Hello,

We sell electrical accessories to people who fit out motorhomes, boats and service vans. They need a four-stud power distribution busbar for the positive side of a 12 to 48 V DC system, to split one battery supply into several circuits.

The main fuse is 250 A and sits outside the unit. One stud takes the supply; each load stud carries up to 62.5 A. Two cables have M10 eyes and two have M8. Please include a lug for 35 mm² (2 AWG) fine-stranded cable for every stud. These four cables leave on one long side. Any stud should accept a second lug of the same type. A full 250 A supply arrives from the opposite side on 70 mm² cable, in place of one M10 cable, with its own M10 lug (barrel 16.5 mm, palm 24 mm wide). Three small circuits of 20 A, with M4 ring terminals, leave on that side too.

It goes on flat panels, often bare steel, already drilled for two screws 153 mm apart (M5, M6 or 1/4 inch). The space is 200 mm long, 65 mm high and 55 mm deep, measured over the four lugs. Mass with lugs should stay under 450 g.

At 250 A we want no more than 25 mV lost between any two studs and a rise of 50 K at most, in air up to 40 °C. Live metal must stay 2.5 mm from the panel. Insulation must be flame retardant to V-0. Fitters tighten M10 to 13.6 N m and M8 to 11.3 N m. A 100 N pull along a cable must not shift it. Expect vibration and damp air, but no spray. A dropped spanner must not reach live metal, yet fitters must be able to expose the connections without tools, for retightening.

We expect 50,000 a year. It is a low-priced product, so cost matters a lot. We have moulding, press, machining and assembly departments, and the usual suppliers of castings, extrusions, sheet metal, plating and standard hardware.

Regards

**Design reasoning**

**What the brief comes down to**

The hard cases are 250 A entering at one end stud and leaving at the other, a fitter's torque on a stud set in plastic, and a heavy lug beside a small terminal. No fault current is given, so I assume 5 kA for 0.1 s before the outside fuse clears.

**1. One row of studs between the panel screws**

Two rows of two would be shorter. But washers 20 mm across keep the rows at least 20 mm apart. With 16.5 mm behind the rear row and 30 mm of lug in front, the depth is 66.5 mm against 55. A single row needs 46.5 mm.

The M10 studs go at the ends and the M8 studs inside. The small terminals sit between the studs, toward the rear: one at the centre, the outer two 18 mm from the M10 studs and 14 mm from the M8 studs. A 24 mm palm, a 9.5 mm ring terminal and a 17.5 mm palm side by side need 12 + 9.5 + 8.75 = 30.25 mm, so the pitch is 32 mm. At 34 mm the cover's end would move from 66 to 69 mm from centre, into the panel screw's counterbore, which starts at 67.

**2. A brass bar, 118 x 21 x 6.5 mm**

Copper of the same width would need only 6.5 x 0.0172 / 0.062 = 1.8 mm for the same resistance. That gives an M4 thread 2.6 turns, so every small terminal would need an added nut. In brass, an M4 x 6 screw over its 0.9 mm washer has 5.1 mm in the bar, about 7 turns before the ring terminal's thickness is taken off.

- Full section: 136 mm², or 1.8 A/mm². Beside an M10 hole: 68 mm², or 3.7 A/mm².
- Drop, taking the narrowest section over the whole 96 mm: 0.062 µΩ m x 96 / 68 gives 88 µΩ, or 22 mV at 250 A. Warm brass adds about a tenth. The real bar is wider nearly everywhere; I estimate 12.5 mV.
- The assumed fault warms the narrowest section by about 10 K.
- A 10 mm bar would run cooler but add about 64 g and break the mass limit.

**3. Stock bolts, head down, under the bar**

The studs are M10 and M8 hexagon bolts, all 35 mm long. Each lug lies directly on the bar, and the nut pulls the bolt head against the bar's underside. The clamped stack is all metal, so creeping plastic cannot loosen it, and the steel carries little current.

Putting the bolts in from below the base would leave live heads facing a steel panel, with plastic in the clamp. I use blind hexagon pockets that open upward. They stop the bolts turning, and the floor, 0.2 mm below the head, keeps a bolt in place when its nut is off.

If a nut seizes, the pocket takes the full torque. With pressure rising linearly along each half flat, p = T / (2a²h):

- M10: 13,600 / (2 x 4.62² x 6.4) = 50 MPa.
- M8: 11,300 / (2 x 3.75² x 5.3) = 76 MPa.

ABS yields near 40 MPa, so the base is PA6-GF30 V0. The ears pass the torque to the panel: 13,600 / 153 = 89 N at each screw.

**4. Keeping live metal off a steel panel**

The bar's underside is 10.5 mm above the panel. The M10 pockets have 1.9 mm of plastic beneath them. Two 3.5 x 14 mm countersunk screws hold the bar, each with 7.5 mm in a blind boss. Their tips are the lowest live metal, 3.0 mm above the panel, with 2 mm of plastic beneath the hole. The bar ends 8 mm short of the panel screws' counterbores.

**5. A stepped cover held by the outer studs**

Snap hooks would need undercuts, and would rely on sprung plastic under vibration. Separate cover screws have no room: 1 mm remains between cover and counterbore. So the M10 studs pass through low shoulders and stand 6 mm above them. Two closed plastic nuts hold the cover and insulate the live tips.

The raised centre clears the M8 tips by 3 mm. A flat cover at that height, with the same nuts on longer studs, would stand 69 mm high. The step brings it to 58.

The shoulders are 3.5 mm thick at the walls and dished to 2.5 mm over the nuts. This leaves 7.4 mm for palms on an M10 stud; two supplied lugs take 4.8.

**6. Openings that let the cover drop over connected cables**

All windows open downward.

- Front: four windows, 26 mm wide at the bottom, arched 1.2 mm above the lug barrels.
- Rear, behind the M10 studs: arches 17.5 mm above the bar for the 16.5 mm barrel.
- Rear, behind each small terminal: a slot. The outer two run into the M10 windows.
- Rear, behind the M8 studs: tabs 1.2 mm thick, which the installer snaps off to lead out a second lug.

**Making it at 50,000 a year**

- Base: injection moulded in a straight pull, parted at the ledge that carries the cover. It is drafted, and cored from below with 2 to 2.5 mm walls and 1.6 mm ribs.
- Cover: injection moulded in ABS V0, wall 2 mm. The downward openings avoid slides.
- Cap nuts: injection moulded in PA6 V0 on an unscrewing core.
- Bar: pierced and cropped from 21 mm strip, with the stud holes' countersinks coined. Holes smaller than the thickness are drilled. Then it is tumbled and nickel plated.
- Bought: bolts, nuts, flat and split washers, M4 screws, bar screws, copper tube lugs and heat-shrink sleeves.

**Assembly, all from above**

1. Stand the four bolts in their pockets.
2. Lower the bar over them and drive its two screws.
3. Fit the M4 split washers and screws.
4. Put a lug, flat washer, split washer and nut on each stud.
5. Lower the cover and spin on the cap nuts.

**Check against the brief**

- Space: met; 176 x 58 x 46.5 mm.
- Panel screws: met; holes at 153 mm, 6.5 mm at their narrowest.
- Mass: met; about 397 g with lugs, and I estimate 7 g more for the sleeves.
- 25 mV: met for the bar, at most about 24 mV warm. Contact joints to be tested.
- 50 K rise: to be tested. I estimate 5.5 W lost and 0.15 W/K, so 37 K.
- 2.5 mm from panel: met at nominal size; 3.0 mm. The 0.5 mm to spare must cover the tolerances on the bar screws' length and seat, which are still to be set.
- V-0: the grades chosen for the mouldings are rated V-0; to be tested at the tabs' 1.2 mm, and to be confirmed for the sleeves.
- Tightening torque: to be tested. The M8 pocket is the tighter case, and clearance will raise its peak pressure.
- 100 N cable pull: met at the lug joints; the bar's screws and the panel screws are to be tested. The M4 joints have no tightening torque yet, so their grip can't be worked out until one is chosen. 13.6 N m clamps an M10 lug with about 6,800 N, which gives 1,020 N of friction at 0.15; the M8 clamp is slightly higher.
- Second standard lug: met on every stud that carries a supplied lug, with the upper lug facing the rear. Its barrel reaches 17 + 2.4 + 11.6 = 31 mm above the panel; the openings reach 32 mm behind the M8 studs and 34.5 mm behind the M10 studs. On an M8 stud this costs a tab.
- 70 mm² supply lug: its fit is to be tested, and a second lug on its stud is missed. It must lie directly on the bar, because on top of another palm its barrel reaches 35.9 mm above the panel and the arch is at 34.5. It has that stud to itself. A ring for 6 mm² cable is about 9.5 mm wide, and on a terminal midway between the studs it would overlap this palm by 12 + 4.75 - 16 = 0.75 mm. The outer terminals therefore sit 2 mm nearer the centre: 48 - 12 - 30 - 4.75 = 1.25 mm clear, and 30 - 4.75 - 16 - 8.75 = 0.5 mm from the 17.5 mm palm on the M8 stud. To the buyer: may this stud go without a second lug?
- Small circuits: three M4 terminals provided; heating at 20 A to be tested.
- Dropped spanner: missed. The cover guards the bar and studs from above, but the lug barrels stand 13.5 mm out of it. Five heat-shrink sleeves, not in the model yet, come in the box, for the four lugs and the 70 mm² lug, and the installer shrinks each over barrel and cable insulation, starting inside the window, because a supplied lug's barrel begins 18 - 16.5 = 1.5 mm outside the cover. They are 19 mm wide before shrinking, to pass the 16.5 mm barrel, and at most 0.7 mm thick after it, because the rear arch leaves 9 - 8.25 = 0.75 mm round that barrel. A second lug stands 13.5 mm out at the rear and needs a sleeve too; none comes in the box for it, so the instructions must call for one. A finger can still enter the windows. Those without a cable need break-off tabs or blanks: behind the M10 studs, and in front of the supply stud when its cable comes from the rear. The front and rear windows differ in shape, and the rear ones run into a slot, so the form of the blanks and what holds them have to be worked out.
- Opening without tools: met for the cover; the stud nuts need a socket.
- Vibration and damp: to be tested. Split washers keep some tension; the lugs are bare copper, and need tinning if the damp attacks them.
- Cost: not costed; the moulds, the made pieces, the bought parts and assembly have to be priced before release.

The cap nuts are for fingers only. At 1 N m, shoulders 1 mm thinner would reach an estimated 35 MPa at the hole, close to ABS yield. Bending stress falls with the square of the thickness, so the 2.5 mm there brings it to 35 x (1.5 / 2.5)² = 13 MPa. That yield is for cool ABS; beside a stud at 40 + 37 = 77 °C it is much lower, and the plastic creeps. The shoulders have to be worked out at that heat, or the cover moulded in a V-0 plastic that withstands it. The added millimetre is on top and takes thread from the caps, which keep 6 mm of stud, or 4 turns. It also leaves 5 mm of wall above the rear arches instead of 4. Even so, with the rear tabs removed, the window corners may begin to yield at that torque; this is to be tested. The supplied lugs suit the loads, or a supply up to about 115 A; a full supply needs the 70 mm² cable.

**Windows without a cable: not yet closed**

The model below has no tabs or blanks for these M10 windows. They hold up its release, and so do the shoulders' strength at 77 °C, the pricing, the test of the window corners and the question to the buyer, because a no means higher arches in the cover.

design.py (build123d, millimetres) builds the pieces and their assembly, and ends with product, the parts list, where each made piece names the folder of its shop programs. Its other words: bodies: what moves as one, the first standing still; joints: a tree, each at 0 in the pose drawn; stops: copies that meet at the end of a range; followers: pushed along until they touch; order: each copy with the way it comes from, and how far; show: about six seconds of the product at work; stands: false if it is held, hung or bolted down; mounted: what a wall, door or bench holds; yearly: how many are made in a year; spec: the ratings, loads, sizes and flows of such a product; turn: leaves its place by turning; tools: tool points with their payload.

FILE: design.py
"""Four-stud DC busbar, 48 V 250 A, with a stepped cover and four cable lugs."""
from math import acos, degrees, radians, tan

from build123d import *


DRAFT, EDGE_R = 1, 0.5
PITCH = 32
STUD_X = {10: (-1.5 * PITCH, 1.5 * PITCH), 8: (-PITCH / 2, PITCH / 2)}
STUDS = [(x, d) for d in STUD_X for x in STUD_X[d]]

# Fasteners, by thread: ISO 4017 bolts as stud M8 and stud M10, ISO 4032 nuts, flat and DIN 127 washers
LEAD = {4: 0.7, 8: 1.25, 10: 1.5}
FLATS = {8: 13, 10: 16}
HOLE = {8: 8.4, 10: 10.5}  # ISO 273 fine: lug M8, lug M10 and the bar
HEAD_H, STUD_L = {8: 5.3, 10: 6.4}, 35  # heads under the bar
HEAD_SINK = {8: 9.4, 10: 11.5}  # under the bar, they lead the studs in and clear the heads' fillets
NUT_H, NUT_SINK = {8: 6.8, 10: 8.4}, 0.3
WASHER_D, WASHER_T, SPLIT_GAP = 20, {8: 1.5, 10: 2}, 0.4
SPLIT_D, SPLIT_BORE, SPLIT_T = {4: 7.6, 8: 14.8, 10: 18.1}, {4: 4.1, 8: 8.1, 10: 10.2}, {4: 0.9, 8: 2, 10: 2.2}

# Bar, its two fixing screws and its three auxiliary terminals
BAR_L, BAR_W, BAR_TOP, BAR_R = 118, 21, 17, 0.3
BAR_T = 6.5  # 1.8 A a mm2 of brass at 250 A
BAR_Z = BAR_TOP - BAR_T
FIX_AT = [(x, -3.5) for x in (-PITCH, PITCH)]
FIX_D, FIX_HEAD, FIX_HOLE = 3.5, 7.3, 3.8
FIX_L, PILOT_D, PILOT_DEEP = 14, 3, 8.2
AUX_AT, AUX_D = [(x, 6.5) for x in (2 - PITCH, 0, PITCH - 2)], 4  # the outer two clear a palm 24 wide on a stud M10
AUX_L, AUX_HEAD, AUX_HEAD_H = 6, 8, 3.1  # ISO 7045
CROSS_W, CROSS_SLOT = 4.2, 0.9

# Base
FOOT_D, FOOT_H, FOOT_X, FOOT_Y = 6.5, 2, 39.5, 12.8
LEDGE_L, LEDGE_W, LEDGE_Z, LEDGE_DRAFT = 124, 33, 5.5, 1.5
PLINTH_L, PLINTH_W, PLINTH_Z, PLINTH_R = 127, 28, 14.5, 2
RECESS_L, RECESS_W, RECESS_DEEP = 123, 23.5, 0.5
EAR_X, EAR_D, EAR_H, EAR_FLOOR, WEB_Z = 76.5, 23, 11.5, 3.5, 10.5
EAR_BORE, EAR_HOLE, RIM_R = 19, 6.6, 0.3  # ISO 273 medium for M6; takes M5 to 1/4 inch screws into the panel
BASE_WALL, POCKET_WALL, RIB, BOSS_D = 2, 2.5, 1.6, 7.5  # cored underside
CELLS_Z, END_CORE = BAR_Z - BASE_WALL, 1.2
FOOT_CORE, FOOT_CORE_H, FOOT_CORE_Y = 2.2, 7.5, 11.6
SEAT_PLAY, POCKET_PLAY, HEAD_PLAY = 0.3, 0.15, 0.2  # round the bar, round the bolt heads and under them

# Cover
COVER_L, COVER_W, SHOULDER_H, CROWN_L, CROWN_H = 132, 33, 34, 67.5, 45
COVER_WALL, COVER_R, END_DRAFT, COVER_HOLE = 2, 2, 2.5, 11
SHOULDER_T = 3.5  # at the walls, to bear the cap nuts
DISH_T, DISH_D, DISH_RIM = 2.5, 17, 23  # a dish under each hole leaves room for 7.4 of palms on a stud M10
WINDOW_W, WINDOW_H, WINDOW_R, WINDOW_TAPER, FINGER_R = 26, 21, 2.5, 3.5, 1
ARCH_R, ARCH_H = 8, 24.3
FEED_W, FEED_H, FEED_ARCH_R, FEED_ARCH_H = 27.5, 24, 9, 29  # outer rear windows, for a DIN 46235 lug M10 of 70 mm2
SLOT_W, SLOT_H, TAB_T = 10, 27.5, 1.2  # rear slots for M4 ring terminals, and break-off tabs between them
GATE_W, GATE_H = 5, 1.5
NOTCH_W, NOTCH_H, INSIDE_R = PLINTH_W + 0.6, WEB_Z - LEDGE_Z + 0.3, 0.8
SHOULDER_Z = LEDGE_Z + SHOULDER_H

# Cap nut
CAP_FLATS, CAP_HEX_H, CAP_D, CAP_H, CAP_TURNS = 17, 7.5, 15.5, 18.5, (-17, -3)
CAP_THREAD, CAP_CORE, CAP_CROWN = 10, 7, 3
TIP_PLAY = 2.5  # over the stud's tip, so that the cap always tightens on the cover
CAP_DEEP = BAR_Z + STUD_L - SHOULDER_Z + TIP_PLAY

# Lug: a stock copper tube lug for fine-stranded 2 AWG cable
TUBE_D, TUBE_WALL, MOUTH_D, MOUTH_L, MOUTH_R = 11.6, 1.2, 15, 2.5, 0.3
PALM_T, PALM_W = 2 * TUBE_WALL, 17.5
LUG_TIP, TIP_R, PALM_END, BARREL_START, LUG_REACH = 9.5, 11, 10.5, 18, 30
NECK = [(PALM_END, PALM_W, PALM_T), (12, 16, 5), (15, 13, 10), (BARREL_START, TUBE_D, TUBE_D)]  # from the hole, wide, high
WASHER_Z = BAR_TOP + PALM_T

UP = (Align.CENTER, Align.CENTER, Align.MIN)
DOWN = (Align.CENTER, Align.CENTER, Align.MAX)
EARS = [(-EAR_X, 0), (EAR_X, 0)]
FEET = [(x, y) for x in (-FOOT_X, 0, FOOT_X) for y in (-FOOT_Y, FOOT_Y)]


def ear_to_ear(length, width):
    """A rectangle whose corners run on along tangents round both ears."""
    corner, ear = Vector(length / 2, width / 2), Vector(EAR_X, 0)
    turn = degrees(acos(EAR_D / 2 / (corner - ear).length))
    touch = ear + (corner - ear).normalized().rotate(Axis.Z, -turn) * EAR_D / 2
    with BuildSketch() as plan:
        with BuildLine():
            Polyline(touch, corner, (-corner.X, corner.Y), (-touch.X, touch.Y))
            mirror(about=Plane.XZ)
            mirror(ThreePointArc(touch, (EAR_X + EAR_D / 2, 0), (touch.X, -touch.Y)), about=Plane.YZ)
        make_face()
    return plan.sketch


def peg(d, root, tip, mode=Mode.ADD, angle=DRAFT):
    """A drafted pin or hole, d across at the height of its root."""
    height = abs(tip - root)
    with Locations(Location((0, 0, root), (180 * (tip < root), 0, 0))):
        Cone(d / 2, d / 2 - height * tan(radians(angle)), height, align=UP, mode=mode)


def base_cells():
    """The hollows between the walls, ribs and bosses of the underside"""
    underside = Plane.XY.offset(FOOT_H)
    with BuildPart() as cells:
        with BuildSketch(underside) as plan:
            add(ear_to_ear(PLINTH_L - 2 * PLINTH_R, PLINTH_W))
            offset(amount=-BASE_WALL)
            Rectangle(2 * EAR_X, RIB, mode=Mode.SUBTRACT)
            for x, d in STUDS:
                with Locations((x, 0)):
                    RegularPolygon(FLATS[d] / 2 + POCKET_PLAY + POCKET_WALL, 6, major_radius=False, rotation=30, mode=Mode.SUBTRACT)
            with Locations([(x, 0) for x in STUD_X[8]]):
                Rectangle(BASE_WALL, PLINTH_W, mode=Mode.SUBTRACT)
            for places, d in ((EARS, EAR_D), (FIX_AT, BOSS_D), (FEET, FOOT_D)):
                with Locations(places):
                    Circle(d / 2, mode=Mode.SUBTRACT)
            fillet(plan.vertices(), EDGE_R)
        extrude(amount=CELLS_Z - FOOT_H)
    with BuildPart() as cores:  # slots up into the ends of the plinth, and a pin hole in each foot
        with BuildSketch(Plane.XY.offset(CELLS_Z)), GridLocations((BAR_L + PLINTH_L) / 2 + SEAT_PLAY, PLINTH_W / 2 - RIB, 2, 2):
            SlotOverall(BAR_W / 2, END_CORE, rotation=90)
        extrude(amount=PLINTH_Z - RECESS_DEEP - BAR_Z, taper=DRAFT)
        with GridLocations(FOOT_X, 2 * FOOT_CORE_Y, 3, 2):
            peg(FOOT_CORE, 0, FOOT_CORE_H)
    return [*[cell.draft(cell.faces().filter_by(Plane.XY, reverse=True), underside, DRAFT) for cell in cells.solids()], *cores.solids()]


def make_base():
    ledge, seat = Plane.XY.offset(LEDGE_Z), Plane.XY.offset(BAR_Z)
    with BuildPart() as base:
        with BuildSketch(ledge):  # ledge, on which the cover stands
            add(ear_to_ear(LEDGE_L, LEDGE_W))
        extrude(amount=FOOT_H - LEDGE_Z)
        draft(base.faces().filter_by(Plane.XY, reverse=True), ledge, -LEDGE_DRAFT)
        with Locations(EARS):
            peg(EAR_D, LEDGE_Z, 0, angle=LEDGE_DRAFT)
        with BuildSketch(ledge):  # webs
            add(ear_to_ear(PLINTH_L - 2 * PLINTH_R, PLINTH_W))
        extrude(amount=WEB_Z - LEDGE_Z, taper=DRAFT)
        with BuildSketch(ledge):  # ears, flattened beside the cover
            with Locations(EARS):
                Circle(EAR_D / 2)
            Rectangle(COVER_L, COVER_W, mode=Mode.SUBTRACT)
        extrude(amount=EAR_H - LEDGE_Z, taper=DRAFT)
        with BuildSketch(ledge):  # plinth
            RectangleRounded(PLINTH_L, PLINTH_W, PLINTH_R)
        extrude(amount=PLINTH_Z - LEDGE_Z, taper=DRAFT)
        fillet(base.edges().group_by(Axis.Z)[-1], EDGE_R)

        with Locations(FIX_AT):  # the bosses close under the screws' tips
            peg(BOSS_D - 2 * EDGE_R, FOOT_H, BAR_Z - PILOT_DEEP - BASE_WALL)
        with Locations(FEET):
            peg(FOOT_D, FOOT_H, 0)
        add(base_cells(), mode=Mode.SUBTRACT)
        with Locations(EARS):
            peg(EAR_BORE, EAR_H, EAR_FLOOR, Mode.SUBTRACT)
            fillet(base.edges().filter_by(GeomType.CIRCLE).group_by(Axis.Z).group(EAR_FLOOR), EDGE_R)
            peg(EAR_HOLE, 0, EAR_FLOOR, Mode.SUBTRACT)
        fillet(base.edges().filter_by_position(Axis.Z, EAR_H - RIM_R, EAR_H + RIM_R).filter_by(Plane.XY), RIM_R)

        with Locations((0, 0, PLINTH_Z)):  # shallow panel round the bar
            Box(RECESS_L, RECESS_W, RECESS_DEEP, align=DOWN, mode=Mode.SUBTRACT)
        with BuildSketch(seat):
            Rectangle(BAR_L + 2 * SEAT_PLAY, BAR_W + 2 * SEAT_PLAY)
        extrude(amount=PLINTH_Z - BAR_Z, taper=-DRAFT, mode=Mode.SUBTRACT)
        for x, d in STUDS:  # blind pockets that key the bolt heads
            with BuildSketch(seat), Locations((x, 0)):
                RegularPolygon(FLATS[d] / 2 + POCKET_PLAY, 6, major_radius=False, rotation=30)
            extrude(amount=-HEAD_H[d] - HEAD_PLAY, taper=DRAFT / 2, mode=Mode.SUBTRACT)
        with Locations(FIX_AT):
            peg(PILOT_D, BAR_Z, BAR_Z - PILOT_DEEP, Mode.SUBTRACT)
    return base.part


def cover_body(radius, inset=0, shoulder=0):
    """The stepped form of the cover, or the room inside its walls and shoulders."""
    with BuildPart() as body:
        with BuildSketch(Plane.XZ):
            for length, height in ((COVER_L, SHOULDER_H - shoulder), (CROWN_L, CROWN_H - inset)):
                Trapezoid(length - 2 * inset, height, 90 - END_DRAFT, align=(Align.CENTER, Align.MIN))
        extrude(amount=COVER_W / 2 - inset, both=True)
        draft(body.faces().filter_by(Plane.XZ), Plane.XY, DRAFT)
        fillet(body.edges() - body.edges().group_by(Axis.Z)[0], radius)
    return body.part


def cover_windows():
    """A front window for each stud, arched over the lug's barrel."""
    with BuildPart() as windows:
        with BuildSketch(Plane.XZ) as outline, Locations([(x, 0) for x, _ in STUDS]):
            Trapezoid(WINDOW_W, WINDOW_H, 90 - WINDOW_TAPER, align=(Align.CENTER, Align.MIN))
            fillet(outline.vertices().group_by(Axis.Y)[-1], WINDOW_R)
            with Locations((0, ARCH_H - ARCH_R)):
                Circle(ARCH_R)
        extrude(amount=COVER_W)
    return windows.part


def cover_exits():
    """In the rear wall, a slot behind each terminal screw and a window behind each stud M10."""
    with BuildPart() as exits:
        with BuildSketch(Plane.XZ) as outline:
            with Locations((STUD_X[10][1] + FEED_W / 2, 0)):
                Trapezoid(PITCH, FEED_H, 90 - WINDOW_TAPER, align=(Align.MAX, Align.MIN))
            with Locations((STUD_X[10][1], FEED_ARCH_H - FEED_ARCH_R)):
                Circle(FEED_ARCH_R)
            mirror(about=Plane.YZ)
            with Locations([(x, 0) for x, _ in AUX_AT]):
                Trapezoid(SLOT_W, SLOT_H, 90 - WINDOW_TAPER, align=(Align.CENTER, Align.MIN))
            fillet(outline.vertices() - outline.vertices().group_by(Axis.Y)[0], FINGER_R)
        extrude(amount=COVER_W, dir=(0, 1, 0))
    return exits.part


def cover_notches():
    """Where the end walls straddle the webs of the base"""
    with BuildPart() as notches:
        with BuildSketch(Plane.YZ) as outline:
            Trapezoid(NOTCH_W, NOTCH_H, 90 - END_DRAFT, align=(Align.CENTER, Align.MIN))
            fillet(outline.vertices().group_by(Axis.Y)[-1], INSIDE_R)
        extrude(amount=COVER_L, both=True)
    return notches.part


def make_cover():
    with BuildPart() as cover:
        add(cover_body(COVER_R))
        add([cover_body(INSIDE_R, COVER_WALL, SHOULDER_T), cover_windows(), cover_exits()], mode=Mode.SUBTRACT)
        # The tabs guard the studs M8, and snap off at this step to let a second lug out
        with BuildSketch(Plane.YZ), Locations((COVER_W / 2 - TAB_T, 0)):
            Trapezoid(COVER_W / 2, SLOT_H - FINGER_R, 90 - DRAFT, align=(Align.MAX, Align.MIN))
        extrude(amount=PITCH, both=True, mode=Mode.SUBTRACT)
        fillet(cover.edges().filter_by(Axis.Y).group_by(Axis.Z)[0].sort_by(Axis.X)[2:-2], FINGER_R)  # fingertips
        add(cover_notches(), mode=Mode.SUBTRACT)
        with Locations([(x, 0, SHOULDER_H - SHOULDER_T) for x in STUD_X[10]]):
            Cone(DISH_RIM / 2, DISH_D / 2, SHOULDER_T - DISH_T, align=UP, mode=Mode.SUBTRACT)
            Hole(COVER_HOLE / 2)
        with BuildSketch(Plane.XZ.offset(-COVER_W / 2)), Locations((0, SLOT_H)):  # pad for the gate, over the middle slot
            Trapezoid(GATE_W, GATE_H, 90 - DRAFT, align=(Align.CENTER, Align.MIN))
        extrude(amount=COVER_WALL / 2)
    return cover.part


def cap_room():
    """The blind M10 thread of a cap nut and the hollow of its dome"""
    with BuildPart() as room:
        peg(CAP_CORE, CAP_DEEP, CAP_H - CAP_CROWN)
        fillet(room.edges().sort_by(Axis.Z)[-1], CAP_CROWN)
        Cylinder(CAP_THREAD / 2, CAP_DEEP, align=UP)
        Cone(CAP_THREAD / 2 + EDGE_R, CAP_THREAD / 2, EDGE_R, align=UP)
    return room.part


def make_cap_nut():
    with BuildPart() as cap:
        with BuildSketch():
            RegularPolygon(CAP_FLATS / 2, 6, major_radius=False)
        extrude(amount=CAP_HEX_H, taper=DRAFT)
        with BuildSketch(Plane.XZ):
            with BuildLine():
                side = PolarLine((CAP_D / 2, CAP_HEX_H), CAP_H - CAP_HEX_H - CAP_D / 2, 90 + DRAFT)
                TangentArc((0, CAP_H), side @ 1, tangent=(1, 0))
                Polyline((0, CAP_H), (0, CAP_HEX_H), side @ 0)
            make_face()
        revolve()
        fillet(cap.edges().filter_by(GeomType.CIRCLE).sort_by(Axis.Z)[0], EDGE_R / 2)
        add(cap_room(), mode=Mode.SUBTRACT)
    return cap.part


def make_bar():
    with BuildPart() as bar:
        Box(BAR_L, BAR_W, BAR_T, align=DOWN)
        fillet(bar.edges().group_by(Axis.Z)[-1], BAR_R)
        for x, d in STUDS:
            with Locations(Location((x, 0, -BAR_T), (180, 0, 0))):
                CounterSinkHole(HOLE[d] / 2, HEAD_SINK[d] / 2, counter_sink_angle=90)
        with Locations(FIX_AT):
            CounterSinkHole(FIX_HOLE / 2, FIX_HEAD / 2, counter_sink_angle=90)
        with Locations(AUX_AT):  # tapped M4
            Hole(AUX_D / 2)
    return bar.part


def make_lug(d):
    with BuildPart() as lug:
        with BuildSketch(Plane.XZ.offset(PALM_END)), Locations((0, PALM_T / 2)):
            SlotOverall(PALM_W, PALM_T)
        extrude(amount=-PALM_END - TIP_R)
        with BuildSketch(), Locations((0, LUG_TIP - TIP_R)):  # rounded tip
            Circle(TIP_R)
            Rectangle(2 * TIP_R, PALM_END, align=(Align.CENTER, Align.MAX))
        extrude(amount=TUBE_D, both=True, mode=Mode.INTERSECT)
        Hole(HOLE[d] / 2)
        for rows, inset, mode in ((NECK, 0, Mode.ADD), (NECK[1:], TUBE_WALL, Mode.SUBTRACT)):
            for along, wide, high in rows:
                with BuildSketch(Plane.XZ.offset(min(along + inset / 2, BARREL_START))), Locations((0, high / 2)):
                    Ellipse(wide / 2 - inset, high / 2 - inset)
            loft(mode=mode)
        with BuildSketch(Plane.XY.offset(TUBE_D / 2)) as wall:  # barrel and bell mouth
            outside = [(TUBE_D / 2, -BARREL_START), (TUBE_D / 2, MOUTH_L - LUG_REACH), (MOUTH_D / 2, -LUG_REACH)]
            Polygon(*[(r - TUBE_WALL, y) for r, y in outside], *outside[::-1], align=None)
            fillet(wall.vertices().group_by(Axis.Y)[1], MOUTH_L)
            fillet(wall.vertices().sort_by(Axis.X)[-1], MOUTH_R)
        revolve(axis=Axis((0, 0, TUBE_D / 2), (0, 1, 0)))
    return lug.part


def hexagon(flats, height):
    """A bolt head or nut blank with chamfered corners."""
    with BuildPart() as blank:
        Cylinder(0.6 * flats, height, align=UP)
        chamfer(blank.edges().filter_by(GeomType.CIRCLE), 0.1 * flats)
        with BuildSketch():
            RegularPolygon(flats / 2, 6, major_radius=False)
        extrude(amount=height, mode=Mode.INTERSECT)
    return blank.part


def make_stud(d):
    with BuildPart() as stud:
        Cylinder(d / 2, STUD_L, align=DOWN)
        chamfer(stud.edges().sort_by(Axis.Z)[0], EDGE_R)
        add(hexagon(FLATS[d], HEAD_H[d]))
    return stud.part


def make_nut(d):
    with BuildPart() as nut:
        add(hexagon(FLATS[d], NUT_H[d]))
        Hole(d / 2)
        chamfer(nut.edges(Select.LAST).filter_by(GeomType.CIRCLE), NUT_SINK)
    return nut.part


def make_washer(d):
    with BuildPart() as washer:
        Cylinder(WASHER_D / 2, WASHER_T[d], align=UP)
        Hole(HOLE[d] / 2)
    return washer.part


def make_split_washer(d):
    """Pressed flat; free, it stands twice as high."""
    with BuildPart() as washer:
        Cylinder(SPLIT_D[d] / 2, SPLIT_T[d], align=UP)
        Hole(SPLIT_BORE[d] / 2)
        with Locations(Location((SPLIT_D[d] / 2, 0, SPLIT_T[d] / 2), (30, 0, 0))):
            Box(SPLIT_D[d] / 2, SPLIT_GAP, 4 * SPLIT_T[d], mode=Mode.SUBTRACT)
    return washer.part


def cross_recess():
    """A screw's cross recess as two crossed wedges"""
    with BuildPart() as recess:
        for plane in (Plane.XZ, Plane.YZ):
            with BuildSketch(plane):
                Polygon((CROSS_W / 2, 0), (-CROSS_W / 2, 0), (0, -CROSS_W / 2), align=None)
            extrude(amount=CROSS_SLOT / 2, both=True)
    return recess.part


def make_bar_screw():
    with BuildPart() as screw:
        Cylinder(FIX_D / 2, FIX_L, align=DOWN)
        chamfer(screw.edges().sort_by(Axis.Z)[0], EDGE_R)
        Cone(FIX_D / 2, FIX_HEAD / 2, (FIX_HEAD - FIX_D) / 2, align=DOWN)
        add(cross_recess(), mode=Mode.SUBTRACT)
    return screw.part


def make_terminal_screw():
    with BuildPart() as screw:
        Cylinder(AUX_HEAD / 2, AUX_HEAD_H, align=UP)
        fillet(screw.edges().sort_by(Axis.Z)[-1], AUX_HEAD_H / 2)
        Cylinder(AUX_D / 2, AUX_L, align=DOWN)
        add(Pos(Z=AUX_HEAD_H) * cross_recess(), mode=Mode.SUBTRACT)
    return screw.part


def on_studs(d, z, piece):
    return [Pos(x, 0, z) * piece for x in STUD_X[d]]


if __name__ == "__main__":
    cap_nut, bar_screw, terminal_screw, small_washer = make_cap_nut(), make_bar_screw(), make_terminal_screw(), make_split_washer(AUX_D)
    assembly = Compound(children=[
        make_base(),  # Base-1
        *on_studs(10, BAR_Z, Rot(180, 0, 30) * make_stud(10)),  # Stud M10
        *on_studs(8, BAR_Z, Rot(180, 0, 30) * make_stud(8)),  # Stud M8
        Pos(Z=BAR_TOP) * make_bar(),  # Bar-1
        *[Pos(x, y, BAR_TOP) * bar_screw for x, y in FIX_AT],  # Bar screw
        *[Pos(x, y, BAR_TOP) * small_washer for x, y in AUX_AT],  # Split washer M4
        *[Pos(x, y, BAR_TOP + SPLIT_T[AUX_D]) * terminal_screw for x, y in AUX_AT],  # Terminal screw
        *on_studs(10, BAR_TOP, make_lug(10)),  # Lug M10
        *on_studs(8, BAR_TOP, make_lug(8)),  # Lug M8
        *on_studs(10, WASHER_Z, make_washer(10)),  # Washer M10
        *on_studs(8, WASHER_Z, make_washer(8)),  # Washer M8
        *on_studs(10, WASHER_Z + WASHER_T[10], make_split_washer(10)),  # Split washer M10
        *on_studs(8, WASHER_Z + WASHER_T[8], make_split_washer(8)),  # Split washer M8
        *on_studs(10, WASHER_Z + WASHER_T[10] + SPLIT_T[10], make_nut(10)),  # Nut M10
        *on_studs(8, WASHER_Z + WASHER_T[8] + SPLIT_T[8], make_nut(8)),  # Nut M8
        Pos(Z=LEDGE_Z) * make_cover(),  # Cover-1
        *[Location((x, 0, SHOULDER_Z), (0, 0, turn)) * cap_nut for x, turn in zip(STUD_X[10], CAP_TURNS)],  # Cap nut
    ])


def copies(*names, count=2):
    return [f"{name}-{n + 1}" for name in names for n in range(count)]


def from_above(names):
    return {"put": names, "from": [0, 0, 1], "travel": LIFT}


def upright(kind, name, place, span, **more):
    return {"name": name, "type": kind, "on": "base", "moves": name, "at": [*place, BAR_TOP], "axis": [0, 0, 1], "range": span, **more}


def unscrews(name, place, d, rise, **more):
    return upright("screw", name, place, [0, 360 * rise / LEAD[d]], pitch=LEAD[d], comes_out=True, **more)


LIFT, OFF_STUD = 45, BAR_Z + STUD_L - BAR_TOP + 1
SWING_IN, SWING_OUT = 44, 201.4  # uncovered, a lug swings until it meets its neighbour or, round the bar's end, is 2 from a terminal screw
CAPS_OFF = {f"cap {n}": 360 * LIFT / LEAD[CAP_THREAD] for n in (1, 2)}
OPENED = {**CAPS_OFF, "cover": LIFT}
TERMINALS = [(f"M{d}-{n}", x, d) for d in STUD_X for n, x in enumerate(STUD_X[d], 1)]
SWINGS = {"M10-1": [-SWING_OUT, SWING_IN], "M10-2": [-SWING_IN, SWING_OUT], "M8-1": [-SWING_IN, SWING_IN], "M8-2": [-SWING_IN, SWING_IN]}
STACK = ("nut", "split washer", "washer", "lug")
NUTS_OFF = {f"nut {tag}": 360 * OFF_STUD / LEAD[d] for tag, _, d in TERMINALS}
LUGS_OFF = {f"lug {tag}.slide": OFF_STUD for tag, _, _ in TERMINALS}
SERVICE = (CAPS_OFF, {"cover": LIFT}, NUTS_OFF, LUGS_OFF)
PLATED, SPRUNG = {"material": "steel", "finish": "nickel"}, {"material": "spring steel", "finish": "nickel"}

product = {
    "name": "Four-stud DC busbar with cover",
    "yearly": 50000,
    "pieces": {
        "Base": {"folder": "base", "material": "PA6-GF30 V0", "finish": "#cf352d plastic"},
        "Cover": {"folder": "cover", "material": "ABS V0", "finish": "#e0443a plastic"},
        "Cap nut": {"folder": "cap_nut", "material": "PA6 V0", "finish": "black plastic",
                    "threads": [{"male": False, "d": CAP_THREAD, "pitch": LEAD[CAP_THREAD], "from": [0, 0, 0], "to": [0, 0, CAP_DEEP]}]},
        "Bar": {"folder": "bar", "material": "brass C260", "finish": "nickel"},
        **{f"Lug M{d}": {"bought": f"bell-mouth copper tube lug 2 AWG, M{d}", "material": "copper ETP", "finish": "copper", "grams": 12.5} for d in STUD_X},
        **{f"Stud M{d}": {"bought": f"ISO4017 M{d}x{STUD_L}", **PLATED} for d in STUD_X},
        **{f"Nut M{d}": {"bought": f"ISO4032 M{d}", **PLATED} for d in STUD_X},
        "Washer M10": {"bought": "ISO7089 M10", **PLATED},
        "Washer M8": {"bought": "flat washer M8, 8.4 x 20 x 1.5", **PLATED, "grams": 3},
        "Split washer M10": {"bought": "spring lock washer M10, DIN 127 B, 10.2 x 18.1 x 2.2", **SPRUNG, "grams": 2.6},
        "Split washer M8": {"bought": "spring lock washer M8, DIN 127 B, 8.1 x 14.8 x 2", **SPRUNG, "grams": 1.6},
        "Split washer M4": {"bought": "spring lock washer M4, DIN 127 B, 4.1 x 7.6 x 0.9", **SPRUNG, "grams": 0.2},
        "Terminal screw": {"bought": f"ISO7045 M{AUX_D}x{AUX_L}", **PLATED},
        "Bar screw": {"bought": f"countersunk thread-forming screw {FIX_D} x {FIX_L}, cross recess", **PLATED, "grams": 1,
                      "threads": [{"male": True, "d": FIX_D, "pitch": -1.3, "from": [0, 0, (FIX_D - FIX_HEAD) / 2], "to": [0, 0, -FIX_L]}]},
    },
    "bodies": {
        "base": ["Base-1"], "cover": ["Cover-1"], "cap 1": ["Cap nut-1"], "cap 2": ["Cap nut-2"],
        **{f"{name} {tag}": [f"{name.capitalize()} {tag}"] for name in STACK for tag, _, _ in TERMINALS},
        **{f"screw {n}": [f"Terminal screw-{n}"] for n in (1, 2, 3)},
    },
    "joints": [
        *[unscrews(cap, (x, 0), CAP_THREAD, LIFT) for cap, x in zip(CAPS_OFF, STUD_X[CAP_THREAD])],
        upright("slide", "cover", (0, 0), [0, LIFT], comes_out=True, after=CAPS_OFF, holds_by="hand"),
        *[unscrews(f"nut {tag}", (x, 0), d, OFF_STUD, after=OPENED) for tag, x, d in TERMINALS],
        *[upright("slide", f"{name} {tag}", (x, 0), [0, OFF_STUD], comes_out=True, after=OPENED | NUTS_OFF)
          for name in ("split washer", "washer") for tag, x, _ in TERMINALS],
        # A hand holds a lug only while it is fitted, facing front or rear; in use the nut clamps it, and one turn lets it swing
        *[upright("turn-slide", f"lug {tag}", (x, 0), {"slide": [0, OFF_STUD], "turn": SWINGS[tag]}, comes_out=True, after=OPENED | NUTS_OFF, holds_by="hand")
          for tag, x, _ in TERMINALS],
        *[unscrews(f"screw {n}", place, AUX_D, AUX_L, after=OPENED) for n, place in enumerate(AUX_AT, 1)],
    ],
    "followers": [{"joint": f"{name} {tag}", "between": [f"{name.capitalize()} {tag}", f"{below} {tag}"], "toward": -1}
                  for name, below in (("washer", "Lug"), ("split washer", "Washer")) for tag, _, _ in TERMINALS],  # the washers ride on the palm
    "stops": [
        {"joint": "cover", "at": 0, "between": ["Cover-1", "Base-1"]},
        *[{"joint": f"cap {n}", "at": 0, "between": [f"Cap nut-{n}", "Cover-1"]} for n in (1, 2)],
        *[{"joint": f"nut {tag}", "at": 0, "between": [f"Nut {tag}", f"Split washer {tag}"]} for tag, _, _ in TERMINALS],
        *[{"joint": f"lug {tag}.slide", "at": 0, "between": [f"Lug {tag}", "Bar-1"]} for tag, _, _ in TERMINALS],
        *[{"joint": f"screw {n}", "at": 0, "between": [f"Terminal screw-{n}", f"Split washer M4-{n}"]} for n in (1, 2, 3)],
    ],
    "order": [{"put": ["Base-1"]}, *map(from_above, [
        copies("Stud M10", "Stud M8"), ["Bar-1"], copies("Bar screw"),
        copies("Split washer M4", count=3), copies("Terminal screw", count=3),
        *[copies(f"{name} M10", f"{name} M8") for name in ("Lug", "Washer", "Split washer", "Nut")],
        ["Cover-1"], copies("Cap nut")])],
    "show": [*[{"move": step, "seconds": 0.8} for step in SERVICE],
             *[{"move": dict.fromkeys(step, 0), "seconds": 0.8} for step in SERVICE[::-1]]],
    "stands": False,
    "mounted": ["Base-1"],
    "spec": {
        # 250 A in all, 62.5 A a load stud and 20 A a screw. The 2 AWG lugs serve the loads, or a supply to 115 A;
        # a full supply comes on the installer's 70 mm2 cable and lug, through a rear window. The fuse is outside, and the 5 kA is assumed
        "volts": 48, "amps": 250, "hz": 0, "ka": 5, "watts_lost": 5.5, "cooling": "AN", "ip": 0, "grams": 397,
        "size": [2 * EAR_X + EAR_D, LUG_REACH + LEDGE_W / 2, SHOULDER_Z + CAP_H],
        "mates": [*[[f"{name} {tag}", f"{name.lower()} M{d}"] for name in ("Stud", "Lug") for tag, _, d in TERMINALS],
                  ["Bar-1", f"M{AUX_D}"], ["Base-1", f"holes {2 * EAR_X:g}"]],
        "swap": {"pull": [0, 0, 1], "grip": "Lug M10-1", "release": "nut M10-1", "live": False, "tools": True},
        "loads": [{"joint": "nut M10-1", "newton_metres": 13.6}, {"joint": "nut M8-1", "newton_metres": 11.3},
                  {"joint": "cap 1", "newton_metres": 1},
                  {"on": "Lug M8-1", "newtons": 100, "way": [0, -1, 0], "at": [STUD_X[8][0], -LUG_REACH, BAR_TOP + TUBE_D / 2]}],
    },
}
